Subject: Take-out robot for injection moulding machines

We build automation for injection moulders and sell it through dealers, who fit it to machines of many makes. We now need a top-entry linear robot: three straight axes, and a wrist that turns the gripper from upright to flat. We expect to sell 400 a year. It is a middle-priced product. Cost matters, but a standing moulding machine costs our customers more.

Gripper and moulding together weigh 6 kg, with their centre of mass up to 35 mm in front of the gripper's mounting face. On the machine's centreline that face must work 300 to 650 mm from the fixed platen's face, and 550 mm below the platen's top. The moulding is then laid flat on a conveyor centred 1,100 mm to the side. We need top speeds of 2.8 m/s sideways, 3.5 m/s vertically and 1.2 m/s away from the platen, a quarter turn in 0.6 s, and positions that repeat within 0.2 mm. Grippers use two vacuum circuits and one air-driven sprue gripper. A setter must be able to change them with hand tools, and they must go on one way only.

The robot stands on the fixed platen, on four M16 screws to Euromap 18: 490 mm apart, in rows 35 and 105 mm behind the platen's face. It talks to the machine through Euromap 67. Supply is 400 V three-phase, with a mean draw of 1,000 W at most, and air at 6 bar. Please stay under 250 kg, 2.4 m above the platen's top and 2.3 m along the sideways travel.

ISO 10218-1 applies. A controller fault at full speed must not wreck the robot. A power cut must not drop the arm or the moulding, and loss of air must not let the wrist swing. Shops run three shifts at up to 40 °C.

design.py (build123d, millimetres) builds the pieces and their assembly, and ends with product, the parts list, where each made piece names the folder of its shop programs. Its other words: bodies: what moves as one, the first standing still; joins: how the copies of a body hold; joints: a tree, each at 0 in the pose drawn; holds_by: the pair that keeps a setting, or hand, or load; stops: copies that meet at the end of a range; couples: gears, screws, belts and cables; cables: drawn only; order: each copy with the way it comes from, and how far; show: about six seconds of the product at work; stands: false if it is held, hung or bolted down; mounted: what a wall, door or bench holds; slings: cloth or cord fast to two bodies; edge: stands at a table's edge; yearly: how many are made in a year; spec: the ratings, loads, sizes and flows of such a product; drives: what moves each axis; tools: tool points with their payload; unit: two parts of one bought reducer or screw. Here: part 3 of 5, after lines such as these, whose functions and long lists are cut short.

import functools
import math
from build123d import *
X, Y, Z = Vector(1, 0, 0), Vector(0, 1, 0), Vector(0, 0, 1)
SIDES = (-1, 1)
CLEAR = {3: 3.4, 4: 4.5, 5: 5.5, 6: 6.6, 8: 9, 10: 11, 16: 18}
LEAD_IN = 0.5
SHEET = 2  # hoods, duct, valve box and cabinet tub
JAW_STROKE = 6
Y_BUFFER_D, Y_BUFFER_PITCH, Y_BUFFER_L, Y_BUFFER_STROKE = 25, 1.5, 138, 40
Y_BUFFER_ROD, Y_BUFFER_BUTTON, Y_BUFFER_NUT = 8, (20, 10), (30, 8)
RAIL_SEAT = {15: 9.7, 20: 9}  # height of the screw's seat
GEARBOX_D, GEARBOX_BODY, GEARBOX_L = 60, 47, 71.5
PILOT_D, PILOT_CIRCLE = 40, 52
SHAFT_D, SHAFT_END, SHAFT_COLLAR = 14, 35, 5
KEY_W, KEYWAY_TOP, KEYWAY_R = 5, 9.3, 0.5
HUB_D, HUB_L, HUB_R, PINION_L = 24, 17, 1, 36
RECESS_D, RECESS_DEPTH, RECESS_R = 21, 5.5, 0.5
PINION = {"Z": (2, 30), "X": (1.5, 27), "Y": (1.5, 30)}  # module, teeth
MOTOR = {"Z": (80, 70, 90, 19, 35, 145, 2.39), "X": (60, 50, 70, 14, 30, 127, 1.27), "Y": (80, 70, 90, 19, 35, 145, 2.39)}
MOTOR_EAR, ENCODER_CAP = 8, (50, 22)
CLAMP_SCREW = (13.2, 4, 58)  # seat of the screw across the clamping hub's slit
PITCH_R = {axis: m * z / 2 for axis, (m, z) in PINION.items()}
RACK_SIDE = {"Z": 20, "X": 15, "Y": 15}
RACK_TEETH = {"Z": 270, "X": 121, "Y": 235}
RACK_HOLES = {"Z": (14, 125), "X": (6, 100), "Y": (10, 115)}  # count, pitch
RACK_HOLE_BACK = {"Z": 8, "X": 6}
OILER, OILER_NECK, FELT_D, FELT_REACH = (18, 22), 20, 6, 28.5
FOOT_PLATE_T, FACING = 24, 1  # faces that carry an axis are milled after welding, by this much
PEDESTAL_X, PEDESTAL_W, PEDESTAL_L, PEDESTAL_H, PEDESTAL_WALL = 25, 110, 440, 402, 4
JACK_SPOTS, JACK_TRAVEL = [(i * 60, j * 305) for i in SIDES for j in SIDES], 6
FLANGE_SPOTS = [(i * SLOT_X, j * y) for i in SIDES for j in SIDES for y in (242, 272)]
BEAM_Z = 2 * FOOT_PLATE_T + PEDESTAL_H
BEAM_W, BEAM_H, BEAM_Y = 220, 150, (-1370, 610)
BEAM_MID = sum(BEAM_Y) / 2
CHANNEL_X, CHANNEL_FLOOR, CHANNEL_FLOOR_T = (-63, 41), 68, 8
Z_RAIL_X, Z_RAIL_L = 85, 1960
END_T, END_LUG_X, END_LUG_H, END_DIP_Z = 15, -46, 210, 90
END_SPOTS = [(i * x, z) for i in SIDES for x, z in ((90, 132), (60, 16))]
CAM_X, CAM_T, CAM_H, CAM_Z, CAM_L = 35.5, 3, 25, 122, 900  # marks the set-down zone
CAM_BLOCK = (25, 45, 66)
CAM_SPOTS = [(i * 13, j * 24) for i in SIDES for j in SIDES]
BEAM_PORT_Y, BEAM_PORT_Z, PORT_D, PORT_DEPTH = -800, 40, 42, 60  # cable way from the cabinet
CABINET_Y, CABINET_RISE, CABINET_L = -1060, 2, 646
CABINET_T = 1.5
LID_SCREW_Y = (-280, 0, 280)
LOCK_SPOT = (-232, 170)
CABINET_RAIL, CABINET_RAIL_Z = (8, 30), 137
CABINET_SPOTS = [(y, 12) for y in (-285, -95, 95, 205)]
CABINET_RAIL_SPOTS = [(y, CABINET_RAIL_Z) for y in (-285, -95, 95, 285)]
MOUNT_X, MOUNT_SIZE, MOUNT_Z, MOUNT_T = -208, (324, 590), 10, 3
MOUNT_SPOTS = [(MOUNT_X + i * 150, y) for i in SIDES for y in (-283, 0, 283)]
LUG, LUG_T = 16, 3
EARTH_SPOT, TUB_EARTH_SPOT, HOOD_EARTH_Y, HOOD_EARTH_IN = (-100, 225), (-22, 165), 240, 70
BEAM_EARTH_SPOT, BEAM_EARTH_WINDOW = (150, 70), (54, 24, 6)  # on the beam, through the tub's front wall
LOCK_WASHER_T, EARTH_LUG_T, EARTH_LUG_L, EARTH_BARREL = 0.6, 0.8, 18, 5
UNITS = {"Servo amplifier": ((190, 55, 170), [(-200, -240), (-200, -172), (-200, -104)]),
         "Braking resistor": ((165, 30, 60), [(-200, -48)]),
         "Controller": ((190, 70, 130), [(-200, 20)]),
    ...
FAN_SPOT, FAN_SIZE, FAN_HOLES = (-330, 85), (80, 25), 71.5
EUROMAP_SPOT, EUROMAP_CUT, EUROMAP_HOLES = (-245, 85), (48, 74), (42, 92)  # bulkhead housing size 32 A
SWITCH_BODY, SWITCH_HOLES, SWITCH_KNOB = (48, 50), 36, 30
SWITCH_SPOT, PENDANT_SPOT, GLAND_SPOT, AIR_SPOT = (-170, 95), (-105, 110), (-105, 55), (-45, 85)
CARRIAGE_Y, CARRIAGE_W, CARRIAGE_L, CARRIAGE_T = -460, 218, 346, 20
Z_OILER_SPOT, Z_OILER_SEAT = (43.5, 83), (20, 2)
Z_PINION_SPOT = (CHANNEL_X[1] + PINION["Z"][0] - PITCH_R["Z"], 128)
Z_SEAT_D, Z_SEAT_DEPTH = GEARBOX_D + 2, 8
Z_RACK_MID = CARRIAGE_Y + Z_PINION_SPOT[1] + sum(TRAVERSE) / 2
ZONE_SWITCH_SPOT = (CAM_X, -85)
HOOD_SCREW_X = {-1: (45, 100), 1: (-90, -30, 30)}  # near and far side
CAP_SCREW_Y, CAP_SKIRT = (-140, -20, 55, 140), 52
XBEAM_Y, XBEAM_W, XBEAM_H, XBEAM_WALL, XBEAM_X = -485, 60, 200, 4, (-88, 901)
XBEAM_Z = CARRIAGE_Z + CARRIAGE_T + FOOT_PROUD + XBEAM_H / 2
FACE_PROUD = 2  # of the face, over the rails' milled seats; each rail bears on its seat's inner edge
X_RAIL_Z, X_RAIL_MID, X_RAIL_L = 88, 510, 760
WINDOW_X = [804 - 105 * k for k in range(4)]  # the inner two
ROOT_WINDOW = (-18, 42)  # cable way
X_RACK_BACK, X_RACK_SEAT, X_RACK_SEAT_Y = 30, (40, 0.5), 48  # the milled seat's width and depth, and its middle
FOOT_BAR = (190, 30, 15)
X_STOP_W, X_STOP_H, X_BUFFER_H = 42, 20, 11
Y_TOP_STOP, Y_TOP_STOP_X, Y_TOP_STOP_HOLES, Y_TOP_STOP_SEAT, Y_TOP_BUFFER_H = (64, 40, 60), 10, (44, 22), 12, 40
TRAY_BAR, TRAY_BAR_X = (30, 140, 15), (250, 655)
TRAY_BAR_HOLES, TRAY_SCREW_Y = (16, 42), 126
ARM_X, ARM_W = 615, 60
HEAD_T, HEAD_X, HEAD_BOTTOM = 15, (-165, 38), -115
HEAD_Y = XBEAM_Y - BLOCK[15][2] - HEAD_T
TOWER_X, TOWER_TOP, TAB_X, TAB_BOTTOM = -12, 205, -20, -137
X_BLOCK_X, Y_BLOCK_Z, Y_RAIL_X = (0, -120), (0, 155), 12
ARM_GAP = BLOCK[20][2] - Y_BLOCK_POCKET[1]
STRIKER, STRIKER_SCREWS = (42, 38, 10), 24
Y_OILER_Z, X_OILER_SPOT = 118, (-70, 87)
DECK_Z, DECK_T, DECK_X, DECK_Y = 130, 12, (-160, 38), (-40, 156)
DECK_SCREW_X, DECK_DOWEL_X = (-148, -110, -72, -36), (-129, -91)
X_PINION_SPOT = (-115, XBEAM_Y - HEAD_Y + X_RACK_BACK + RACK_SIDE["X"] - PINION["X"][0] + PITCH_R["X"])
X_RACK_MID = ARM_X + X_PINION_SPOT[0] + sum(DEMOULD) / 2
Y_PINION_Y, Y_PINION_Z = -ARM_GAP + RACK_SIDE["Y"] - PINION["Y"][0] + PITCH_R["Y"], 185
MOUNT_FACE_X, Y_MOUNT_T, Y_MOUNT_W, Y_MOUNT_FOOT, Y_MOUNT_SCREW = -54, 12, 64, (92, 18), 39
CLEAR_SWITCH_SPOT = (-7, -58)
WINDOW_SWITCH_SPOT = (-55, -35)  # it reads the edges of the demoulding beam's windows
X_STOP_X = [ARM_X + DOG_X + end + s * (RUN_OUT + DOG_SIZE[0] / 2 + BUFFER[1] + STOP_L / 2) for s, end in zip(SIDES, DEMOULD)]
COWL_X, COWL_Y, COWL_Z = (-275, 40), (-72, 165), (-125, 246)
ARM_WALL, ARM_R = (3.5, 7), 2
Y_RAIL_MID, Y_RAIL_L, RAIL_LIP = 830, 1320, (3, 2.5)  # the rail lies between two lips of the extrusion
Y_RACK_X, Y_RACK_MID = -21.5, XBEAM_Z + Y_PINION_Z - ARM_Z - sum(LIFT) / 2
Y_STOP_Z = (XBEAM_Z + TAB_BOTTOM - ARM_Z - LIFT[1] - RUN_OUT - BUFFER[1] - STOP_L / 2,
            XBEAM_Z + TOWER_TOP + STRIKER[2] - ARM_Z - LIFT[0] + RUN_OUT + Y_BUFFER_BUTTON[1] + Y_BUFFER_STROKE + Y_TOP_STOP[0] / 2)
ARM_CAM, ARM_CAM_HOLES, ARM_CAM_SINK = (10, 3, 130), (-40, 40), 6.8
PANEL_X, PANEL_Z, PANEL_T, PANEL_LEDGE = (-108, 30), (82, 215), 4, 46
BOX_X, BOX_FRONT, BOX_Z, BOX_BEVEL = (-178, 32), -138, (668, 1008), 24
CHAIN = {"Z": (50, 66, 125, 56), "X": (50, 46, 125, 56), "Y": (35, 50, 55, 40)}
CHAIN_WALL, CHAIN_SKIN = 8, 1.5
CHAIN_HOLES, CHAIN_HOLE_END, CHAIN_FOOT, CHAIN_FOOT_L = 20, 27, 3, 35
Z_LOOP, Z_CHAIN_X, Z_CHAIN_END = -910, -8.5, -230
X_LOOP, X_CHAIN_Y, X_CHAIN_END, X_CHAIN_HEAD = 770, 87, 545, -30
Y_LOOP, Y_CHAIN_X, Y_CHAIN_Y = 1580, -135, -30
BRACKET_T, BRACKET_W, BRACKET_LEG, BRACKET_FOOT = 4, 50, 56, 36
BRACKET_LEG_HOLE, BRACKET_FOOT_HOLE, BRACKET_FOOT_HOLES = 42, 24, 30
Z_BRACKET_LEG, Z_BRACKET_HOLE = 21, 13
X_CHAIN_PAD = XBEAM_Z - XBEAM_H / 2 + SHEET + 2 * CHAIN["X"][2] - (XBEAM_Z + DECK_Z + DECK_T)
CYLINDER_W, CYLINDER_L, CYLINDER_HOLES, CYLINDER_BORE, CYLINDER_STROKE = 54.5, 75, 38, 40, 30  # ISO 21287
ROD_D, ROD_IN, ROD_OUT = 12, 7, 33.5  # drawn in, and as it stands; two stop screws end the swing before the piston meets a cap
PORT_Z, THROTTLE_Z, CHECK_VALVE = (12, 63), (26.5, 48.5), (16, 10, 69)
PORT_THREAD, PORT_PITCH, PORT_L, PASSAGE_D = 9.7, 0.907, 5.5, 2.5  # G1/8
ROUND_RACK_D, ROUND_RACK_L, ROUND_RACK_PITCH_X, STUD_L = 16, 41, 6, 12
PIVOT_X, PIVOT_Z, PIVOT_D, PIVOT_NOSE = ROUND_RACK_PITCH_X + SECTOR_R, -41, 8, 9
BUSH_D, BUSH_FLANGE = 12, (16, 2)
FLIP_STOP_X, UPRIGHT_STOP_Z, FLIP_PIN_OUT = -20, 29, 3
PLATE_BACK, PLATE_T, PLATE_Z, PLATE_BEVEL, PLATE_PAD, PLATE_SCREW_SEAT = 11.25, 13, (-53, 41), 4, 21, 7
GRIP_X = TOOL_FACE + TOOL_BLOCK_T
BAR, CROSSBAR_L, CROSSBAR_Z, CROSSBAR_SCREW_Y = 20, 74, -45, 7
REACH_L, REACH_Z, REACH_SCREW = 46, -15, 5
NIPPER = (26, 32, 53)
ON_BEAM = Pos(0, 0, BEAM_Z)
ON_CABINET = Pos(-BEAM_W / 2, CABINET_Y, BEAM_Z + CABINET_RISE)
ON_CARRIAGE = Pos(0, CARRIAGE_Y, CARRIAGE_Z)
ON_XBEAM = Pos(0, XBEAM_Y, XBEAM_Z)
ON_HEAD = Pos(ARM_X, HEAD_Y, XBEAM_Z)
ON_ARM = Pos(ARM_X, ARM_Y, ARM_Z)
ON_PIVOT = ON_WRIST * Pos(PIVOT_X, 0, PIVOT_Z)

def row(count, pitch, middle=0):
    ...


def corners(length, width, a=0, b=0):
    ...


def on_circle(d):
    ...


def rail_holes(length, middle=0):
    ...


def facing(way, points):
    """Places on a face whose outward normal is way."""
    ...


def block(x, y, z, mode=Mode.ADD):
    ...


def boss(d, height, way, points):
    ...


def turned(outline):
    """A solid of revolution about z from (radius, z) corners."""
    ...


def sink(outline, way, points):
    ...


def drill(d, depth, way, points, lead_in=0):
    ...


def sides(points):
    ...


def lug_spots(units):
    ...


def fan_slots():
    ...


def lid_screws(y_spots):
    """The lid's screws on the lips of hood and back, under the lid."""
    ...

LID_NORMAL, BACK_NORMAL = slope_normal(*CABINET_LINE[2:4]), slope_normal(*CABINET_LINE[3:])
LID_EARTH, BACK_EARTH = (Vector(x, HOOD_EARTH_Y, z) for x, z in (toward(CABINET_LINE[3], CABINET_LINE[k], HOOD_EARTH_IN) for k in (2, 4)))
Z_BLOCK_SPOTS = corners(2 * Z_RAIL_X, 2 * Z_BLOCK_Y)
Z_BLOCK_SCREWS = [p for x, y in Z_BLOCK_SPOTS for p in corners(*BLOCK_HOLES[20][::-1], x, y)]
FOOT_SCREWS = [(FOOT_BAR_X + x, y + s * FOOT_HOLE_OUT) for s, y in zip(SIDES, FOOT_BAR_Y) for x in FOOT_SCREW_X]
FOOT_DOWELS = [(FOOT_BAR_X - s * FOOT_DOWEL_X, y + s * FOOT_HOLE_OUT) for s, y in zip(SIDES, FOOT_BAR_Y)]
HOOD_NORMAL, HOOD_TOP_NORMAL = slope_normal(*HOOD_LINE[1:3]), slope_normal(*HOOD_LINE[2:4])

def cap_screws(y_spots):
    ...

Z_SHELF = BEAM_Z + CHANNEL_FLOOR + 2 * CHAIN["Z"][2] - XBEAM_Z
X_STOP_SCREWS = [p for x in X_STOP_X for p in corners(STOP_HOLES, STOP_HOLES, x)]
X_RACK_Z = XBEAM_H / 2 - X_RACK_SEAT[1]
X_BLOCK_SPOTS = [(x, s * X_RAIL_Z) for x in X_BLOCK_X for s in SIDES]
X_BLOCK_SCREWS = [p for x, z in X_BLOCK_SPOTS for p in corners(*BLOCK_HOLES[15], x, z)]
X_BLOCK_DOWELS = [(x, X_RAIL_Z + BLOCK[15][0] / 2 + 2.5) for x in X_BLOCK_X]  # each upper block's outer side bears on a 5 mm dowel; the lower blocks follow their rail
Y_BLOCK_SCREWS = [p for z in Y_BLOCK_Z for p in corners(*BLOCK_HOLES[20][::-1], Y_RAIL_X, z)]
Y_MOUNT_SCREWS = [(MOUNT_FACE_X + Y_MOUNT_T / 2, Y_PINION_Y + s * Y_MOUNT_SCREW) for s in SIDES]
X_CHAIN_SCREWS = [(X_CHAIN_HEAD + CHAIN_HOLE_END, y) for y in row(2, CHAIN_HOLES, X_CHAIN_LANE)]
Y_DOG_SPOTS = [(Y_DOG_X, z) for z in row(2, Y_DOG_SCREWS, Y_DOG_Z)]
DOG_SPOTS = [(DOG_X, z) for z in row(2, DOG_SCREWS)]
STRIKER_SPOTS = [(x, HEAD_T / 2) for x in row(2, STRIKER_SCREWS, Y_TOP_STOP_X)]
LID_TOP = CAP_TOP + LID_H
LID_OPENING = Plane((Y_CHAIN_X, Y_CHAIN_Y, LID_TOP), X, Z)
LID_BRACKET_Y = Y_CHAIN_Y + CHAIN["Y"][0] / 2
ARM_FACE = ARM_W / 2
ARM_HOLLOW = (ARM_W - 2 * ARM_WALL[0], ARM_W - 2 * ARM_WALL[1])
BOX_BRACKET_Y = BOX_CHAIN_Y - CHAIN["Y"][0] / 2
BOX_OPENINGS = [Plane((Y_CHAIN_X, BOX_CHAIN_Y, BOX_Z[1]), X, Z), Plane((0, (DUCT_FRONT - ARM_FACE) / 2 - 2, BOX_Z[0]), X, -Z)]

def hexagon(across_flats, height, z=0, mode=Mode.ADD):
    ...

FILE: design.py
def make_gearbox(axis):
    """Case of the planetary gearbox with its motor adapter."""
    flange, pilot, circle = MOTOR[axis][:3]
    r = GEARBOX_D / 2
    with BuildPart() as part:
        add(turned([(0, -3), (PILOT_D / 2 - 0.5, -3), (PILOT_D / 2 - 0.02, -2.5), (PILOT_D / 2 - 0.02, 0), (r, 0), (r, GEARBOX_BODY), (0, GEARBOX_BODY)]))
        with BuildSketch(Plane.XY.offset(GEARBOX_BODY)):
            RectangleRounded(flange, flange, 5)
        extrude(amount=GEARBOX_L - GEARBOX_BODY)
        sink([(pilot / 2 + LEAD_IN, 0), (pilot / 2, -LEAD_IN), (pilot / 2, -3.5), (20, -3.5), (20, -21), (17.03, -21), (17.03, 29 - GEARBOX_L), (22.5, 29 - GEARBOX_L), (22.5, 9.9 - GEARBOX_L), (8.53, 9.9 - GEARBOX_L), (8.53, -4 - GEARBOX_L)], Z, [(0, 0, GEARBOX_L)])
        drill(9, flange / 2, Y, [(CLAMP_SCREW[0], flange / 2, CLAMP_SCREW[2])])
        drill(5, 11, -Z, [(x, y, 0) for x, y in on_circle(PILOT_CIRCLE)])
        drill(5, 14, Z, [(x, y, GEARBOX_L) for x, y in on_circle(circle)])
    return part.part


def make_gearbox_output():
    """Planet carrier and keyed shaft."""
    r = SHAFT_D / 2 - 0.01
    with BuildPart() as part:
        add(turned([(0, -SHAFT_END), (r - 0.5, -SHAFT_END), (r, 0.5 - SHAFT_END), (r, -SHAFT_COLLAR), (8.5, -SHAFT_COLLAR), (8.5, 10), (22, 10), (22, 28.9), (6.3, 28.9), (6.3, 15), (0, 15)]))
        with BuildSketch(Plane.XY.offset(2.5 - SHAFT_END)), Locations((7, 0)):
            RectangleRounded(4, KEY_W - 0.02, 0.4)
        extrude(amount=SHAFT_END - SHAFT_COLLAR - 5)
        drill(5, 13, -Z, [(0, 0, -SHAFT_END)])
    return part.part


def make_gearbox_input(axis):
    """Sun shaft with its clamping hub."""
    shaft, length = MOTOR[axis][3:5]
    with BuildPart() as part:
        add(turned([(0, 15.5), (6, 15.5), (6, 29.5), (17, 29.5), (17, 66), (0, 66)]))
        drill(shaft, length - 4, Z, [(0, 0, 66)], LEAD_IN)
        block((0, 17), (-0.5, 0.5), (48, 66), Mode.SUBTRACT)
        drill(7.2, 12, -Y, [CLAMP_SCREW])
        drill(CLEAR[4], CLAMP_SCREW[1], Y, [CLAMP_SCREW])
        drill(4, 17, Y, [CLAMP_SCREW])
    return part.part


PLUG, PLUG_NECK, PLUG_BACK = 24, 8, 58
PLUG_WAY = {"Z": -Y, "X": -Z, "Y": -X}  # the plug turns toward its cable


def plug_middle(axis):
    return Vector(-(MOTOR[axis][0] + PLUG) / 2, 0, MOTOR[axis][5] - PLUG_BACK)


def make_motor(axis):
    """Stator and brake housing with encoder cap and plug."""
    flange, pilot, circle, shaft, _, length, _ = MOTOR[axis]
    with BuildPart() as part:
        with BuildSketch():
            RectangleRounded(flange, flange, 5)
        extrude(amount=MOTOR_EAR)
        with BuildSketch(Plane.XY.offset(MOTOR_EAR)) as body:
            Rectangle(flange, flange)
            chamfer(body.vertices(), flange - (circle / 2 - 5) * math.sqrt(2))
        extrude(amount=length - MOTOR_EAR - ENCODER_CAP[1])
        boss(*ENCODER_CAP, Z, [(0, 0, length - ENCODER_CAP[1])])
        boss(pilot - 0.04, 3, -Z, [(0, 0, 0)])
        with Locations(plug_middle(axis)):
            Box(PLUG, PLUG, PLUG)
        boss(PLUG - 3, PLUG / 2 + PLUG_NECK, PLUG_WAY[axis], [plug_middle(axis)])
        sink([(shaft / 2 + 0.53, 0), (shaft / 2 + 0.53, -17.9), (0.27 * flange + 0.5, -17.9), (0.27 * flange + 0.5, 32.9 - length), (6.03, 32.9 - length), (6.03, 10 - length)], -Z, [(0, 0, -3)])
        drill(CLEAR[5], MOTOR_EAR, -Z, [(x, y, 0) for x, y in on_circle(circle)])
    return part.part


def make_rotor(axis):
    """Shaft with its magnets."""
    flange, _, _, shaft, out, length, _ = MOTOR[axis]
    r, drum = shaft / 2, 0.27 * flange
    with BuildPart() as part:
        add(turned([(0, -out), (r - 0.5, -out), (r, 0.5 - out), (r, -3), (r + 0.5, -3), (r + 0.5, 15), (drum, 15), (drum, length - 36), (6, length - 36), (6, length - 14), (0, length - 14)]))
    return part.part


def make_end_washer():
    with BuildPart() as part:
        add(turned([(2.65, 0), (10, 0), (10, 1.5), (2.65, 1.5)]))
    return part.part


def make_lock_washer():
    with BuildPart() as part:
        with BuildSketch():
            Circle(5)
            Circle(2.65, mode=Mode.SUBTRACT)
            with PolarLocations(5, 12):
                Rectangle(2.4, 0.4, mode=Mode.SUBTRACT)
        extrude(amount=LOCK_WASHER_T)
    return part.part


def make_earth_lug():
    """A crimped ring lug; its wire leaves along -y."""
    with BuildPart() as part:
        with BuildSketch():
            Circle(5)
            Rectangle(4, EARTH_LUG_L, align=(Align.CENTER, Align.MAX))
            Circle(2.65, mode=Mode.SUBTRACT)
        extrude(amount=EARTH_LUG_T)
        boss(EARTH_BARREL, 9, Y, [(0, -EARTH_LUG_L, EARTH_BARREL / 2 + 0.2)])
    return part.part


def make_buffer(d, height, stud, stud_length):
    with BuildPart() as part:
        add(turned([(0, -stud_length), (stud / 2, -stud_length), (stud / 2, 0), (d / 2, 0), (d / 2, height - 2), (d / 2 - 2, height), (0, height)]))
    return part.part


Y_BUFFER_HEXAGON, Y_BUFFER_PISTON = (19, 8), (16, 10, 20)  # at its tail; diameter, length and depth of the piston at rest


def make_y_buffer():
    """Threaded body of the hydraulic buffer; the button ends its stroke on the front face, z = 0. Its oil and return spring are left off"""
    r, (flats, tail), (bore, length, depth) = Y_BUFFER_D / 2, Y_BUFFER_HEXAGON, Y_BUFFER_PISTON
    gland, floor = Y_BUFFER_ROD / 2 + 0.03, depth + length + Y_BUFFER_STROKE + 2
    with BuildPart() as part:
        add(turned([(0, tail - Y_BUFFER_L), (r, tail - Y_BUFFER_L), (r, -1), (r - 1, 0), (0, 0)]))
        hexagon(flats, tail, -Y_BUFFER_L)
        sink([(gland, 0), (gland, -depth), (bore / 2, -depth), (bore / 2, -floor)], Z, [(0, 0, 0)])
    return part.part


def make_y_buffer_rod():
    """Piston, rod and steel button, standing out by the whole stroke.."""
    (button, t), (bore, length, depth) = Y_BUFFER_BUTTON, Y_BUFFER_PISTON
    r, piston, out = Y_BUFFER_ROD / 2, bore / 2 - 0.03, Y_BUFFER_STROKE
    with BuildPart() as part:
        add(turned([(0, -depth - length), (piston, -depth - length), (piston, -depth), (r, -depth), (r, out), (button / 2, out), (button / 2, out + t - 1), (button / 2 - 1, out + t), (0, out + t)]))
    return part.part


def make_y_buffer_nut():
    with BuildPart() as part:
        hexagon(*Y_BUFFER_NUT)
        drill(Y_BUFFER_D, Y_BUFFER_NUT[1], -Z, [(0, 0, 0)])
    return part.part


SLOT_NUT, SLOT_NUT_NECK, SLOT_NUT_H = 18, 11.6, 7  # DIN 508 M10 for a 12 slot


def make_slot_nut():
    half = SLOT_NUT / 2
    with BuildPart() as part:
        block((-half, half), (-half, half), (0, SLOT_NUT_H))
        block((-SLOT_NUT_NECK / 2, SLOT_NUT_NECK / 2), (-half, half), (-SLOT_NUT_H, 0))
        drill(10, 2 * SLOT_NUT_H, Z, [(0, 0, SLOT_NUT_H)])
    return part.part


def make_oiler():
    """Reservoir with a filling cap, on an M8 x 1 neck."""
    d, height = OILER
    with BuildPart() as part:
        add(turned([(FELT_D / 2, -OILER_NECK), (4, -OILER_NECK), (4, 0), (d / 2, 0), (d / 2, height - 4), (0, height - 4), (0, 0), (FELT_D / 2, 0)]))
        hexagon(13, 4, height - 4)
    return part.part


def make_oiler_felt():
    with BuildPart() as part:
        boss(FELT_D, FELT_REACH, -Z, [(0, 0, 0)])
    return part.part


def make_chain(axis, fixed_run, moving_run, inner_foot, pad=0):
    """Both runs go along +x from the loop's centre, the fixed one below. Each end link has a foot with two holes and a comb that the cables are tied to.

    A shelf parts the motor cables from the rest."""
    height, width, radius, pitch = CHAIN[axis]
    lower, upper, arc = fixed_run - height / 2, moving_run - height / 2, math.pi * radius

    def pin(s):
        angle = min(max(s - lower, 0), arc) / radius
        return Vector(max(lower - s, s - lower - arc, 0) - radius * math.sin(angle), -radius * math.cos(angle))

    count = round((lower + arc + upper) / pitch)
    links = sides([pin(k * (lower + arc + upper) / count) for k in range(count + 1)])[:-1]
    spots = [Location((a + b) / 2, math.degrees(math.atan2((b - a).Y, (b - a).X))) for a, b in links]
    inside = width / 2 - CHAIN_WALL
    with BuildPart() as part:
        for layer in (0, 1):
            skins = row(2, CHAIN_WALL - CHAIN_SKIN * (1 + layer), inside + CHAIN_WALL / 2)
            with BuildSketch(*(Plane.XZ.offset(s * y) for s in SIDES for y in skins)):
                for a, b in links[layer::2]:
                    with Locations(spots[links.index((a, b))]):
                        SlotCenterToCenter((b - a).length - 1, height - 1 - layer)
            extrude(amount=CHAIN_SKIN / 2, both=True)
        with BuildSketch(Plane.XZ), Locations(*spots[1:-1]):
            with GridLocations(1, height - 5, 1, 2):
                Rectangle(0.3 * pitch, CHAIN_SKIN)
            if axis != "Y":
                Rectangle(0.15 * pitch, CHAIN_SKIN)
        extrude(amount=width / 2 - 1, both=True)
        for end, z, way, rise in ((fixed_run, -radius - height / 2, 1, 0), (moving_run, radius + (-1 if inner_foot else 1) * height / 2, 1 if inner_foot else -1, pad)):
            holes = [(end - CHAIN_HOLE_END, y, z) for y in row(2, CHAIN_HOLES)]
            block((end - CHAIN_FOOT_L, end - 12), (-inside - 1, inside + 1), (z, z + way * CHAIN_FOOT))
            for y in row(4, inside / 2):
                block((end - 12, end - 2), (y - 2, y + 2), (z, z + way * CHAIN_FOOT))
            if rise:
                boss(9, rise, -Z, holes)
            drill(CLEAR[4], CHAIN_FOOT + rise, Z * way, [(x, y, z + way * CHAIN_FOOT) for x, y, z in holes])
    return part.part


PLUG_H = 10


def make_unit(size, plugs=0):
    """A cased unit with a lug at each end and plugs on top."""
    length, width, height = size
    with BuildPart() as part:
        with BuildSketch():
            RectangleRounded(length, width, 2)
        extrude(amount=height)
        block((-length / 2 - LUG, length / 2 + LUG), (-min(width / 2 - 2, 15), min(width / 2 - 2, 15)), (0, LUG_T))
        for x in row(plugs, length / max(plugs, 1)):
            block((x - 0.35 * length / plugs, x + 0.35 * length / plugs), (-7, 7), (height, height + PLUG_H))
        drill(CLEAR[4], LUG_T, -Z, [(x, 0, 0) for x in row(2, length + LUG)])
    return part.part


PANEL_THREAD = 12


def make_main_switch():
    """Three poles behind the panel, whose inner face is z = 0.."""
    side, depth = SWITCH_BODY
    with BuildPart() as part:
        with BuildSketch():
            RectangleRounded(side, side, 2)
        extrude(amount=-depth)
        boss(SWITCH_KNOB, 12, Z, [(0, 0, 0)])
        block((-4, 4), (-14, 14), (12, 28))
        drill(4, 10, Z, [(x, y, 0) for x, y in corners(SWITCH_HOLES, SWITCH_HOLES)])
    return part.part


def make_grommet(width, height, radius, wall):
    """An edging round a cable opening, from the wall's face at z = 0 down.."""
    with BuildPart() as part:
        for z, depth, over in ((1, 1, 1), (0, wall, 0), (-wall, 1, 1)):
            with BuildSketch(Plane.XY.offset(z)):
                RectangleRounded(width + 2 * over, height + 2 * over, radius + over)
                RectangleRounded(width - 2, height - 2, radius - 1, mode=Mode.SUBTRACT)
            extrude(amount=-depth)
    return part.part


def make_port_sleeve():
    """Lines the port from the tub's wall to beyond the beam's inner web.."""
    r, length = PORT_D / 2, SHEET + BEAM_W / 2 + CHANNEL_X[0] + 2
    with BuildPart() as part:
        add(turned([(r - 1, -length), (r, -length), (r, 0), (r + 3, 0), (r + 3, 1.5), (r, 1.5), (r - 1, 0.5)]))
    return part.part


def make_panel_part(d, height, bore=None):
    """A socket or gland with an M20 x 1.5 neck; the panel's face is z = 0."""
    with BuildPart() as part:
        add(turned([(0, -PANEL_THREAD), (10, -PANEL_THREAD), (10, 0), (d / 2, 0), (d / 2, 0.5 * height), (0.4 * d, 0.6 * height), (0.4 * d, height), (0, height)]))
        if bore:
            drill(bore, height + PANEL_THREAD, Z, [(0, 0, height)])
        else:
            drill(0.55 * d, 0.4 * height, Z, [(0, 0, height)])
    return part.part


def make_air_unit():
    """Filter and regulator on a bulkhead neck."""
    with BuildPart() as part:
        boss(20, PANEL_THREAD, -Z, [(0, 0, 0)])
        block((-20, 20), (-18, 18), (0, 42))
        boss(34, 55, -Y, [(0, -18, 21)])
        boss(28, 36, Y, [(0, 18, 21)])
        boss(16, 16, Z, [(0, 0, 42)])
        drill(6, 58 + PANEL_THREAD, Z, [(0, 0, 58)])
    return part.part


def make_lock_nut():
    with BuildPart() as part:
        hexagon(24, 4)
        drill(20, 4, -Z, [(0, 0, 0)])
    return part.part


def make_fan():
    side, depth = FAN_SIZE
    with BuildPart() as part:
        with BuildSketch():
            RectangleRounded(side, side, 3)
            Circle(side / 2 - 2, mode=Mode.SUBTRACT)
            Circle(16)
            with PolarLocations(27, 7):
                Rectangle(24, 5)
        extrude(amount=depth)
        drill(4, 12, -Z, [(x, y, 0) for x, y in corners(FAN_HOLES, FAN_HOLES)])
    return part.part


def make_fan_filter():
    """A slotted guard on the wall's outer face, z = 0; the mat in it is left off"""
    side = FAN_SIZE[0]
    with BuildPart() as part:
        with BuildSketch():
            RectangleRounded(side, side, 3)
        extrude(amount=LUG_T)
        boss(side, 10, Z, [(0, 0, 0)])
        drill(side - 4, 8, -Z, [(0, 0, 0)])
        with BuildSketch():
            add(fan_slots())
        extrude(amount=10, mode=Mode.SUBTRACT)
        drill(CLEAR[4], LUG_T, -Z, [(x, y, 0) for x, y in corners(FAN_HOLES, FAN_HOLES)])
    return part.part


def make_machine_socket():
    """50 contacts to Euromap 67."""
    (w, h), t = EUROMAP_CUT, LUG_T
    with BuildPart() as part:
        block((-28, 28), (-51, 51), (0, t))
        block((-w / 2 - 3, w / 2 + 3), (-h / 2 - 2, h / 2 + 2), (t, 26))
        block((1 - w / 2, w / 2 - 1), (2 - h / 2, h / 2 - 2), (-22, 0))
        block((-w / 2, w / 2), (1 - h / 2, h / 2 - 1), (14, 26), Mode.SUBTRACT)
        drill(CLEAR[4], t, -Z, [(x, y, 0) for x, y in corners(*EUROMAP_HOLES)])
    return part.part


SENSOR_L, SENSOR_GAP = 45, 1.2  # the gap is set by the thread, and locked by the nut


def make_sensor():
    """Inductive switch, M8 x 1."""
    with BuildPart() as part:
        add(turned([(0, 0), (3.5, 0), (4, 0.5), (4, SENSOR_L), (0, SENSOR_L)]))
    return part.part


SPACER_L = -COWL_Y[0] - SHEET


def make_spacer():
    with BuildPart() as part:
        hexagon(7, SPACER_L)
        boss(4, 8, -Z, [(0, 0, 0)])
        drill(4, 10, Z, [(0, 0, SPACER_L)])
    return part.part


def make_arm_plug():
    with BuildPart() as part:
        with BuildSketch():
            RectangleRounded(ARM_W, ARM_W, ARM_R)
        extrude(amount=4)
        with BuildSketch():
            RectangleRounded(*(side + 0.08 for side in ARM_HOLLOW), 0.54)
            Rectangle(ARM_HOLLOW[0] - 4, ARM_HOLLOW[1] - 4, mode=Mode.SUBTRACT)
        extrude(amount=-8)
    return part.part


def make_fitting(thread, length, d, height):
    """A push-in hose fitting."""
    with BuildPart() as part:
        add(turned([(1.3, -length), (thread / 2, -length), (thread / 2, 0), (d / 2 - 1, 0), (d / 2 - 1, height - 2), (d / 2, height - 2), (d / 2, height), (3, height), (3, 3), (1.3, 3)]))
        with BuildSketch():
            RegularPolygon(d / 2, 6, major_radius=False)
            Circle(3, mode=Mode.SUBTRACT)
        extrude(amount=4)
    return part.part


THROTTLE_RISE, THROTTLE_REACH = 8, 24


def make_throttle():
    """Banjo throttle; its hose leaves along +x."""
    with BuildPart() as part:
        boss(PORT_THREAD, 5, -Z, [(0, 0, 0)])
        boss(14, 14, Z, [(0, 0, 0)])
        hexagon(14, 4, 14)
        boss(9, THROTTLE_REACH, X, [(0, 0, THROTTLE_RISE)])
        drill(PASSAGE_D, 5 + THROTTLE_RISE, -Z, [(0, 0, -5)])
        drill(3, THROTTLE_REACH, X, [(THROTTLE_REACH, 0, THROTTLE_RISE)])
    return part.part


HOLLOW_HEAD, CHECK_PASSAGE = (13, 3), 2.5


def make_check_valve():
    """Lies on the cylinder's ports, y = 0. Inside it each supply pilots the other side's check, so air leaves one chamber only while the other is fed."""
    width, t, length = CHECK_VALVE
    with BuildPart() as part:
        with BuildSketch(Plane.XZ), Locations((0, CYLINDER_L / 2)):
            RectangleRounded(width, length, 1)
        extrude(amount=-t)
        drill(HOLLOW_HEAD[0] + 0.5, HOLLOW_HEAD[1], Y, [(0, t, z) for z in PORT_Z])
        drill(PORT_THREAD + 0.8, t, Y, [(0, t, z) for z in PORT_Z])
        drill(PORT_THREAD, PORT_L, Y, [(0, t, z) for z in THROTTLE_Z])
        drill(PASSAGE_D, t - CHECK_PASSAGE, Y, [(0, t, z) for z in THROTTLE_Z])
        for s, port, inlet in zip(SIDES, PORT_Z, THROTTLE_Z):
            drill(PASSAGE_D, abs(port - inlet) + 2, Z * s, [(0, CHECK_PASSAGE, port)])
    return part.part


def make_hollow_screw():
    (d, head), t = HOLLOW_HEAD, CHECK_VALVE[1]
    length, cross = t - head + 5, CHECK_PASSAGE + head - t
    with BuildPart() as part:
        add(turned([(2, -length), (PORT_THREAD / 2, -length), (PORT_THREAD / 2, 0), (d / 2, 0), (d / 2, head), (0, head), (0, -2), (2, -2)]))
        hexagon(5, head, 0, Mode.SUBTRACT)
        drill(PASSAGE_D, d, X, [(d / 2, 0, cross)])
    return part.part


CYLINDER_CAP, PISTON_T = 14, 15
PISTON_RANGE = (ROD_OUT - ROD_IN - CYLINDER_STROKE, ROD_OUT - ROD_IN)
PISTON_Z = CYLINDER_CAP - PISTON_RANGE[0]
FLIP_SWITCHES = [(-11.5, 38), (11.5, 13)]  # in the cylinder's grooves

def make_cylinder():
    half = CYLINDER_W / 2
    with BuildPart() as part:
        with BuildSketch():
            RectangleRounded(CYLINDER_W, CYLINDER_W, 5)
            with PolarLocations(half, 4), GridLocations(1, 23, 1, 2):
                Rectangle(7, 4, mode=Mode.SUBTRACT)
            with GridLocations(CYLINDER_HOLES, CYLINDER_HOLES, 2, 2):
                Circle(2.6, mode=Mode.SUBTRACT)
        extrude(amount=CYLINDER_L)
        sink([(ROD_D / 2 + 0.03, 0), (ROD_D / 2 + 0.03, -CYLINDER_CAP), (CYLINDER_BORE / 2, -CYLINDER_CAP), (CYLINDER_BORE / 2, -CYLINDER_CAP - PISTON_T - CYLINDER_STROKE)], -Z, [(0, 0, 0)])
        drill(PORT_THREAD, PORT_L, Y, [(0, half, z) for z in PORT_Z])
        drill(PASSAGE_D, half - 13, Y, [(0, half, z) for z in PORT_Z])
        for s, z in zip(SIDES, PORT_Z):
            drill(PASSAGE_D - 0.5, 5, Z * s, [(0, 15, z)])
        for x, z in FLIP_SWITCHES:
            block((x - 2, x + 2), (half - 3.5, half - 0.5), (z, z + 24))
    return part.part


def make_piston():
    r = CYLINDER_BORE / 2 - 0.03
    with BuildPart() as part:
        add(turned([(0, -ROD_OUT), (ROD_D / 2, -ROD_OUT), (ROD_D / 2, PISTON_Z), (r, PISTON_Z), (r, PISTON_Z + PISTON_T), (0, PISTON_Z + PISTON_T)]))
        drill(8, STUD_L + 2, -Z, [(0, 0, -ROD_OUT)])
    return part.part


def make_bush():
    bore, (flange, t) = PIVOT_D / 2, BUSH_FLANGE
    with BuildPart() as part:
        add(turned([(bore, -14), (BUSH_D / 2 - 0.4, -14), (BUSH_D / 2, -13.4), (BUSH_D / 2, 0), (flange / 2, 0), (flange / 2, t), (bore + 0.4, t), (bore, t - 0.4)]))
    return part.part


NIPPER_BOTTOM, FINGER_L, FINGER_TIP, NIPPER_PORTS = -25, 32, (42, 10), (20, -5)


def make_nipper():
    """Sprue gripper with its fixed finger, cranked toward the mould's moving half; its back is x = 0, between its screws."""
    depth, width, height = NIPPER
    x, z = depth / 2, NIPPER_BOTTOM
    with BuildPart() as part:
        with BuildSketch(Plane.XY.offset(z)), Locations((x, 0)):
            RectangleRounded(depth, width, 2)
        extrude(amount=height)
        block((x - 6, x + 6), (4, 11), (z - FINGER_L, z))
        block((x, FINGER_TIP[0]), (4, 11), (z - FINGER_L, z - FINGER_L + FINGER_TIP[1]))
        block((x - 7.04, x + 7.04), (-11, 1 + JAW_STROKE), (z + 2.96, z + 10.04), Mode.SUBTRACT)
        block((x - 4.04, x + 4.04), (-8.5, 4), (z, z + 3), Mode.SUBTRACT)
        boss(8, 9, -Y, [(x - 5, -width / 2, a) for a in NIPPER_PORTS])
        drill(CLEAR[4], depth, -X, [(0, 0, s * REACH_SCREW) for s in SIDES])
    return part.part


def make_nipper_jaw():
    x, z = NIPPER[0] / 2, NIPPER_BOTTOM
    with BuildPart() as part:
        block((x - 7, x + 7), (-11, 1), (z + 3, z + 10))
        block((x - 4, x + 4), (-8, 4 - JAW_STROKE), (z - FINGER_L, z + 3))
        block((x, FINGER_TIP[0]), (-8, 4 - JAW_STROKE), (z - FINGER_L, z - FINGER_L + FINGER_TIP[1]))
    return part.part


STEM_L = 26


def make_cup_stem():
    with BuildPart() as part:
        add(turned([(1.5, 8), (4, 8), (4, 0), (5, 0), (5, -STEM_L), (3, -STEM_L), (3, -STEM_L - 6), (1.5, -STEM_L - 6)]))
        with BuildSketch():
            RegularPolygon(6, 6, major_radius=False)
            Circle(2, mode=Mode.SUBTRACT)
        extrude(amount=-5)
    return part.part


def make_cup():
    folds = [(11 if k % 2 else 7.5, -8 - 4 * k) for k in range(8)]
    with BuildPart() as part:
        add(turned([(3, 0), (7.5, 0), *folds, *((r - 1.5, z) for r, z in folds[::-1]), (3, -8)]))
    return part.part


# ---------------------------------------------------------------- Places

def place(origin, x_dir, z_dir):
    return Plane(origin, x_dir, z_dir).location


def seats(frame, way, points):
    return [frame * at for at in facing(way, points)]


BEAM_TOP = BEAM_Z + BEAM_H
PEDESTAL_AT = Pos(PEDESTAL_X, 0, FOOT_PLATE_T)
END_PLATE_AT = [ON_BEAM * Pos(0, BEAM_Y[0], 0), ON_BEAM * Pos(0, BEAM_Y[1], 0) * Rot(0, 0, 180)]
CAM_BLOCK_AT = ON_BEAM * Pos(CAM_X + CAM_T / 2, BEAM_Y[0] - END_T - CAM_BLOCK[1] / 2, CAM_Z + CAM_H / 2)
Z_RAIL_AT = [place((s * Z_RAIL_X, BEAM_MID, BEAM_TOP), Y, Z) for s in SIDES]
X_RAIL_AT = [ON_XBEAM * place((X_RAIL_MID, 0, s * X_RAIL_Z), X, -Y) for s in SIDES]
Y_RAIL_AT = ON_ARM * place((Y_RAIL_X, ARM_FACE, Y_RAIL_MID), Z, Y)
RACK_AT = {"Z": place((CHANNEL_X[1] + RACK_SIDE["Z"], Z_RACK_MID, BEAM_TOP + RACK_SIDE["Z"] / 2), Y, -X),
           "X": ON_XBEAM * place((X_RACK_MID, X_RACK_BACK, X_RACK_Z + RACK_SIDE["X"] / 2), X, Y),
           "Y": ON_ARM * place((Y_RACK_X, ARM_FACE, Y_RACK_MID), Z, Y)}
GEARBOX_AT = {"Z": ON_CARRIAGE * Pos(*Z_PINION_SPOT, CARRIAGE_T - Z_SEAT_DEPTH),
              "X": ON_HEAD * place((*X_PINION_SPOT, DECK_Z + DECK_T), Y, Z),  # the way to its clamp screw looks to the rear, where nothing stands
              "Y": ON_HEAD * place((MOUNT_FACE_X, Y_PINION_Y, Y_PINION_Z), -Y, -X)}
MOTOR_AT = {axis: at * Pos(0, 0, GEARBOX_L) * Rot(0, 0, 90 * (axis == "X")) for axis, at in GEARBOX_AT.items()}
OILER_AT = [ON_CARRIAGE * Pos(*Z_OILER_SPOT, CARRIAGE_T - Z_OILER_SEAT[1]), ON_HEAD * Pos(*X_OILER_SPOT, DECK_Z + DECK_T), ON_HEAD * place((Y_RACK_X, HEAD_T, Y_OILER_Z), X, Y)]
# The blocks of each rail turn their grease nipples toward each other
BLOCK_20_AT = [*(place((x, CARRIAGE_Y + y, BEAM_TOP), Y * -y, Z) for x, y in Z_BLOCK_SPOTS), *(ON_HEAD * place((Y_RAIL_X, -ARM_GAP, z), Z * -s, Y) for s, z in zip(SIDES, Y_BLOCK_Z))]
BLOCK_15_AT = [ON_HEAD * place((x, XBEAM_Y - HEAD_Y, z), X * (sum(X_BLOCK_X) / 2 - x), -Y) for x, z in X_BLOCK_SPOTS]
GEARBOX_SEAT_T = {"Z": CARRIAGE_T - Z_SEAT_DEPTH, "X": DECK_T, "Y": Y_MOUNT_T}


def meshed(axis):
    """The gearbox's shaft, turned so that a tooth of its pinion stands in a gap of the rack."""
    bar, box = Plane(RACK_AT[axis]), Plane(GEARBOX_AT[axis])
    here = (box.origin - bar.origin).dot(bar.x_dir)
    angle = min((s - here for s in row(RACK_TEETH[axis], math.pi * PINION[axis][0])), key=abs) / PITCH_R[axis]
    return place(box.origin, bar.x_dir * math.sin(angle) - bar.z_dir * math.cos(angle), box.z_dir)


SHAFT_AT = {axis: meshed(axis) for axis in PINION}
RECESS_FLOOR = RECESS_DEPTH - SHAFT_COLLAR - PINION_L
X_STOP_AT = [ON_XBEAM * place((x, -FACE_PROUD, 0), X * -s, -Y) for s, x in zip(SIDES, X_STOP_X)]
Y_STOP_AT = [ON_ARM * place((x, ARM_FACE, z), Z * -s, Y) for s, x, z in zip(SIDES, (0, Y_TOP_STOP_X), Y_STOP_Z)]
Y_BUFFER_AT = Y_STOP_AT[1] * place((Y_TOP_STOP[0] / 2, 0, Y_TOP_BUFFER_H), Y, X)
Z_CHAIN_HEAD = XBEAM_Y - FACE_PROUD - Z_BRACKET_HOLE + CHAIN_HOLE_END
BRACKET_AT = {"carriage": ON_XBEAM * place((Z_CHAIN_X, -FACE_PROUD, Z_SHELF), -Z, -Y), "head": ON_HEAD * place((Y_CHAIN_X, LID_BRACKET_Y, LID_TOP), Y, Z),
              "arm": ON_ARM * place((Y_CHAIN_X, BOX_BRACKET_Y, BOX_Z[1]), -Y, Z)}
LINER_AT = [ON_XBEAM * Pos(x, 0, z) * Rot(0, turn + half, 0) for x, z, turn in (*((x, 0, 0) for x in WINDOW_X), (*ROOT_WINDOW, 90)) for half in (0, 180)]
Z_LOOP_Z = BEAM_Z + CHANNEL_FLOOR + CHAIN["Z"][0] / 2 + CHAIN["Z"][2]
X_LOOP_Z = XBEAM_Z - XBEAM_H / 2 + SHEET + CHAIN["X"][0] / 2 + CHAIN["X"][2]
Y_LOOP_Y = HEAD_Y + Y_CHAIN_Y - CHAIN["Y"][2]
ON_TRAY = ON_XBEAM * Pos(0, 0, -XBEAM_H / 2)
ON_MOUNT = ON_CABINET * Pos(0, 0, MOUNT_Z + MOUNT_T)
# Each earthed sheet: the bare spot round its stud, and its thickness
EARTHED = {"Cabinet tub": (ON_CABINET * Pos(*TUB_EARTH_SPOT, SHEET), SHEET), "Mounting plate": (ON_MOUNT * Pos(*EARTH_SPOT, 0), MOUNT_T),
           "Cabinet back": (ON_CABINET * place(BACK_EARTH - BACK_NORMAL * CABINET_T, BACK_NORMAL.cross(Y), -BACK_NORMAL), CABINET_T),
           "Cabinet lid": (ON_CABINET * place(LID_EARTH, LID_NORMAL.cross(Y), -LID_NORMAL), CABINET_T)}
BEAM_EARTH_AT = ON_CABINET * place((0, *BEAM_EARTH_SPOT), -Z, -X)
EARTH_AT = {**{sheet: at for sheet, (at, _) in EARTHED.items()}, "Traverse beam": BEAM_EARTH_AT}
GROMMET_AT = [ON_HEAD * LID_OPENING.location, *(ON_ARM * plane.location for plane in BOX_OPENINGS)]
TUB_END = CABINET_L / 2
WALL_PARTS = (PENDANT_SPOT, GLAND_SPOT, AIR_SPOT)
PANEL_FACE, BOX_FLOOR = -ARM_FACE - PANEL_T, -ARM_FACE - SHEET
HOLDER_AT = [ON_PIVOT * Pos(GRIP_X, s * (CROSSBAR_L + BAR) / 2, 0) for s in SIDES]
NIPPER_AT = ON_PIVOT * Pos(GRIP_X + REACH_L, 0, REACH_Z)
ZONE_SWITCH_AT = Pos(ZONE_SWITCH_SPOT[0], CARRIAGE_Y + ZONE_SWITCH_SPOT[1], BEAM_Z + CAM_Z + CAM_H + SENSOR_GAP)
CLEAR_SWITCH_AT = ON_HEAD * place((CLEAR_SWITCH_SPOT[0], ARM_CAM[1] + SENSOR_GAP - ARM_GAP, CLEAR_SWITCH_SPOT[1]), X, Y)
WINDOW_SWITCH_AT = ON_HEAD * place((WINDOW_SWITCH_SPOT[0], XBEAM_Y - HEAD_Y - FACE_PROUD - SENSOR_GAP, WINDOW_SWITCH_SPOT[1]), X, -Y)
STUD_SPOTS, CYLINDER_STUD = corners(CYLINDER_HOLES, CYLINDER_HOLES), 97
FLIP_STOP_Z = PIVOT_Z - PLATE_BACK + FLIP_PIN_OUT
CHECK_FACE = CYLINDER_W / 2 + CHECK_VALVE[1]


def on_wall(spot):
    return ON_CABINET * place((spot[0], TUB_END, spot[1]), -X, Y)


def on_arm_side(spot, y, x_dir=X):
    return ON_ARM * place((spot[0], y, spot[1]), x_dir, -Y)


def lifted(points, way, height):
    return [Vector(p) + way * height for p in points]


def rail_screws(size, length, rails):
    return [at * Pos(x, 0, RAIL_SEAT[size]) for at in rails for x in rail_holes(length)]


def both_ends(frame, y, spots):
    return [at for s in SIDES for at in seats(frame, Y * s, [(x, s * y, z) for x, z in spots])]


STANDARD = {**{f"Screw M{size}": f"ISO4762 M{size}" for size in ("4x10", "4x12", "4x14", "4x16", "4x20", "4x35", "5x10", "5x16", "5x20", "5x25", "5x30", "5x35", "6x12", "6x16", "6x20", "6x25", "6x30", "8x30", "10x40", "16x30")},
            **{f"Button screw M{size}": f"ISO7380 M{size}" for size in ("3x6", "4x8", "4x10", "4x12", "5x8", "5x10", "5x12")},
            "Countersunk screw M3x10": "ISO10642 M3x10", "Clinch nut M4": "CLINCH M4", "Clinch nut M5": "CLINCH M5",
            "Standoff M3x8": "STANDOFF M3x8", "Standoff M4x24": "STANDOFF M4x24", "Standoff M5x10": "STANDOFF M5x10",
            **{f"Set screw M{size}": f"ISO4026 M{size}" for size in ("5x16", "6x6", "6x8")},
            **{f"Dowel {size}": f"ISO2338 {size}" for size in ("4x12", "5x20", "6x12", "6x30")}, "Stud": f"ROD M5x{CYLINDER_STUD}",
            "Earth stud": "STUD M5x12", "Nut M5": "ISO4032 M5", "Locking nut M5": "ISO7040 M5", "Thin nut M5": "ISO4035 M5", "Sensor nut": "ISO4035 M8x1"}

# What each set of fasteners is for: its piece, its body, its places, and the copy that it is pressed into.
# Screws and studs on the moving links, and those of rails, racks and pinions, go in with medium thread locker.
FIXINGS = {
    "levelling": ("Screw M16x30", "frame", seats(PEDESTAL_AT, Z, [(x, y, JACK_TRAVEL) for x, y in JACK_SPOTS])),
    "beam": ("Screw M10x40", "frame", seats(ON_BEAM, -Z, [(x, y, -FOOT_PLATE_T) for x, y in FLANGE_SPOTS])),
    "Z rails": ("Screw M5x20", "frame", rail_screws(20, Z_RAIL_L, Z_RAIL_AT)),
    "Z rack": ("Screw M6x30", "frame", seats(RACK_AT["Z"], -Y, [(x, -RACK_SIDE["Z"] / 2, RACK_HOLE_BACK["Z"]) for x in row(*RACK_HOLES["Z"])])),
    "end plates": ("Screw M8x30", "frame", [at for plate in END_PLATE_AT for at in seats(plate, -Y, [(x, -END_T, z) for x, z in END_SPOTS])]),
    "zone cam": ("Screw M5x35", "frame", seats(CAM_BLOCK_AT, X, [(CAM_BLOCK[0], y, z) for y, z in CAM_SPOTS])),
    "tub standoffs": ("Standoff M5x10", "frame", seats(ON_CABINET, Z, [(x, y, 0) for x, y in MOUNT_SPOTS]), "Cabinet tub-1"),
    "tub lock nuts": ("Clinch nut M5", "frame", [at * Rot(180, 0, 0) for at in both_ends(ON_CABINET, TUB_END - SHEET, [LOCK_SPOT])], "Cabinet tub-1"),
    "tub socket nuts": ("Clinch nut M4", "frame", seats(ON_CABINET, -Y, [(x, TUB_END - SHEET, z) for x, z in corners(*EUROMAP_HOLES, *EUROMAP_SPOT)]), "Cabinet tub-1"),
    "tub": ("Screw M6x12", "frame", seats(ON_CABINET, -X, [(-SHEET, y, z) for y, z in CABINET_SPOTS])),
    "cabinet rail": ("Screw M6x20", "frame", seats(ON_CABINET, -X, [(-SHEET - CABINET_RAIL[0], y, z) for y, z in CABINET_RAIL_SPOTS])),
    "Traverse beam earth": ("Screw M5x10", "frame", [BEAM_EARTH_AT * Pos(0, 0, LOCK_WASHER_T + EARTH_LUG_T)]),
    "mounting plate": ("Button screw M5x10", "frame", seats(ON_MOUNT, Z, [(x, y, 0) for x, y in MOUNT_SPOTS])),
    "units": ("Button screw M4x8", "frame", seats(ON_MOUNT, Z, [(x, y, LUG_T) for x, y in lug_spots(UNITS)])),
    "unit nuts": ("Clinch nut M4", "frame", seats(ON_MOUNT, -Z, [(x, y, -MOUNT_T) for x, y in lug_spots(UNITS)]), "Mounting plate-1"),
    **{f"{sheet} stud": ("Earth stud", "frame", [at * Pos(0, 0, -t)], f"{sheet}-1") for sheet, (at, t) in EARTHED.items()},
    **{f"{sheet} earth": ("Nut M5", "frame", [at * Pos(0, 0, LOCK_WASHER_T + EARTH_LUG_T)]) for sheet, (at, _) in EARTHED.items()},
    "main switch": ("Button screw M4x10", "frame", seats(ON_CABINET, Y, [(x, TUB_END, z) for x, z in corners(SWITCH_HOLES, SWITCH_HOLES, *SWITCH_SPOT)])),
    "fan": ("Button screw M4x12", "frame", seats(ON_CABINET, Y, [(x, TUB_END + LUG_T, z) for x, z in corners(FAN_HOLES, FAN_HOLES, *FAN_SPOT)])),
    "machine socket": ("Button screw M4x8", "frame", seats(ON_CABINET, Y, [(x, TUB_END + LUG_T, z) for x, z in corners(*EUROMAP_HOLES, *EUROMAP_SPOT)])),
    "cabinet hood nuts": ("Clinch nut M4", "frame", seats(ON_CABINET, -LID_NORMAL, lifted(lid_screws(LID_SCREW_Y)[0], LID_NORMAL, -CABINET_T)), "Cabinet hood-1"),
    "cabinet back nuts": ("Clinch nut M4", "frame", seats(ON_CABINET, -LID_NORMAL, lifted(lid_screws(LID_SCREW_Y)[1], LID_NORMAL, -CABINET_T)), "Cabinet back-1"),
    "cabinet lid": ("Button screw M4x8", "frame", seats(ON_CABINET, LID_NORMAL, lifted(sum(lid_screws(LID_SCREW_Y), []), LID_NORMAL, CABINET_T))),
    "cabinet hood": ("Button screw M5x8", "frame", both_ends(ON_CABINET, TUB_END + CABINET_T, [LOCK_SPOT])),
    "Z chain fixed": ("Button screw M4x10", "frame", seats(ON_BEAM, Z, [(x, Z_CHAIN_END - CHAIN_HOLE_END, CHANNEL_FLOOR + CHAIN_FOOT) for x in row(2, CHAIN_HOLES, Z_CHAIN_X)])),

    "Z blocks": ("Screw M5x20", "carriage", seats(ON_CARRIAGE, Z, [(x, y, CARRIAGE_T - 6) for x, y in Z_BLOCK_SCREWS])),
    "zone switch": ("Sensor nut", "carriage", seats(ON_CARRIAGE, -Z, [(*ZONE_SWITCH_SPOT, 0)])),
    "X beam dowels": ("Dowel 6x30", "carriage", seats(ON_CARRIAGE, Z, [(x, y, CARRIAGE_T - 15) for x, y in FOOT_DOWELS]), "Carriage plate-1"),
    "X beam": ("Screw M8x30", "carriage", seats(ON_CARRIAGE, Z, [(x, y, CARRIAGE_T + FOOT_BAR[2]) for x, y in FOOT_SCREWS])),
    "X rails": ("Screw M4x16", "carriage", rail_screws(15, X_RAIL_L, X_RAIL_AT)),
    "X rack": ("Screw M4x20", "carriage", seats(RACK_AT["X"], -Y, [(x, -RACK_SIDE["X"] / 2, RACK_HOLE_BACK["X"]) for x in row(*RACK_HOLES["X"])])),
    "X stops": ("Screw M5x20", "carriage", seats(ON_XBEAM, -Y, [(x, 6 - FACE_PROUD - X_STOP_H, z) for x, z in X_STOP_SCREWS])),
    "tray bars": ("Screw M4x16", "carriage", seats(ON_TRAY, -Z, [(x, y, 5 - TRAY_BAR[2]) for x in TRAY_BAR_X for y in TRAY_BAR_HOLES])),
    "tray nuts": ("Clinch nut M4", "carriage", seats(ON_TRAY, -Z, [(X_CHAIN_END + CHAIN_HOLE_END, y, 0) for y in row(2, CHAIN_HOLES, X_CHAIN_Y)]), "Chain tray-1"),
    "tray": ("Button screw M4x10", "carriage", seats(ON_TRAY, Z, [(x, TRAY_SCREW_Y, SHEET) for x in TRAY_BAR_X])),
    "X chain fixed": ("Button screw M4x8", "carriage", seats(ON_TRAY, Z, [(X_CHAIN_END + CHAIN_HOLE_END, y, SHEET + CHAIN_FOOT) for y in row(2, CHAIN_HOLES, X_CHAIN_Y)])),
    **{f"{body} bracket": ("Button screw M4x8", body, [at * Pos(BRACKET_FOOT_HOLE, y, BRACKET_T) for y in row(2, BRACKET_FOOT_HOLES)]) for body, at in BRACKET_AT.items()},
    **{f"chain on {body}": ("Button screw M4x8", body, seats(at, -X, [(-CHAIN_FOOT, y, Z_BRACKET_HOLE if body == "carriage" else BRACKET_LEG_HOLE) for y in row(2, CHAIN_HOLES)])) for body, at in BRACKET_AT.items()},
    "near hood nuts": ("Clinch nut M4", "carriage", seats(ON_CARRIAGE, -HOOD_TOP_NORMAL, lifted(cap_screws(CAP_SCREW_Y[:2]), HOOD_TOP_NORMAL, -SHEET)), "Near hood-1"),
    "far hood nuts": ("Clinch nut M4", "carriage", seats(ON_CARRIAGE, -HOOD_TOP_NORMAL, lifted(cap_screws(CAP_SCREW_Y[2:]), HOOD_TOP_NORMAL, -SHEET)), "Far hood-1"),
    "hoods": ("Button screw M4x10", "carriage", [at for s in SIDES for at in seats(ON_CARRIAGE, Y * s, [(x, s * (CARRIAGE_L / 2 + SHEET), CARRIAGE_T / 2) for x in HOOD_SCREW_X[s]])]),
    "carriage cap": ("Button screw M4x8", "carriage", seats(ON_CARRIAGE, HOOD_TOP_NORMAL, lifted(cap_screws(CAP_SCREW_Y), HOOD_TOP_NORMAL, SHEET))),

    **{f"{axis} gearbox": ("Screw M5x20", body, seats(GEARBOX_AT[axis], -Z, [(x, y, -GEARBOX_SEAT_T[axis]) for x, y in on_circle(PILOT_CIRCLE)])) for axis, body in zip("ZXY", ("carriage", "head", "head"))},
    **{f"{axis} motor": ("Screw M5x20", body, seats(MOTOR_AT[axis], Z, [(x, y, MOTOR_EAR) for x, y in on_circle(MOTOR[axis][2])])) for axis, body in zip("ZXY", ("carriage", "head", "head"))},
    **{f"{axis} clamp": ("Screw M4x10", f"{axis} rotor", seats(GEARBOX_AT[axis], Y, [CLAMP_SCREW])) for axis in "ZXY"},
    **{f"{axis} pinion": ("Button screw M5x12", f"{axis} pinion", seats(SHAFT_AT[axis], -Z, [(0, 0, RECESS_FLOOR - 1.5)])) for axis in "ZXY"},

    "X blocks": ("Screw M4x20", "head", seats(ON_HEAD, -Y, [(x, 0, z) for x, z in X_BLOCK_SCREWS])),
    "X block dowels": ("Dowel 5x20", "head", seats(ON_HEAD, -Y, [(x, 20, z) for x, z in X_BLOCK_DOWELS]), "Head plate-1"),
    "striker": ("Screw M5x16", "head", seats(ON_HEAD, Z, [(x, y, TOWER_TOP + STRIKER[2] - 5.5) for x, y in STRIKER_SPOTS])),
    "Y blocks": ("Screw M5x20", "head", seats(ON_HEAD, Y, [(x, HEAD_T, z) for x, z in Y_BLOCK_SCREWS])),
    "dog": ("Screw M5x30", "head", seats(ON_HEAD, -Y, [(x, 0, z) for x, z in DOG_SPOTS])),
    "Y dog": ("Screw M5x30", "head", seats(ON_HEAD, Y, [(x, HEAD_T, z) for x, z in Y_DOG_SPOTS])),
    "clear switch": ("Sensor nut", "head", seats(ON_HEAD, -Y, [(CLEAR_SWITCH_SPOT[0], 0, CLEAR_SWITCH_SPOT[1])])),
    "window switch": ("Sensor nut", "head", seats(ON_HEAD, -Y, [(WINDOW_SWITCH_SPOT[0], 0, WINDOW_SWITCH_SPOT[1])])),
    "deck dowels": ("Dowel 5x20", "head", seats(ON_HEAD, Z, [(x, HEAD_T / 2, DECK_Z - 10) for x in DECK_DOWEL_X]), "Head plate-1"),
    "deck": ("Screw M6x16", "head", seats(ON_HEAD, Z, [(x, HEAD_T / 2, DECK_Z + DECK_T - 6.5) for x in DECK_SCREW_X])),
    "Y mount": ("Screw M6x30", "head", seats(ON_HEAD, Z, [(x, y, DECK_Z + DECK_T + Y_MOUNT_FOOT[1]) for x, y in Y_MOUNT_SCREWS])),
    "X chain moving": ("Screw M4x20", "head", seats(ON_HEAD, Z, [(x, y, DECK_Z + DECK_T + X_CHAIN_PAD + CHAIN_FOOT) for x, y in X_CHAIN_SCREWS])),
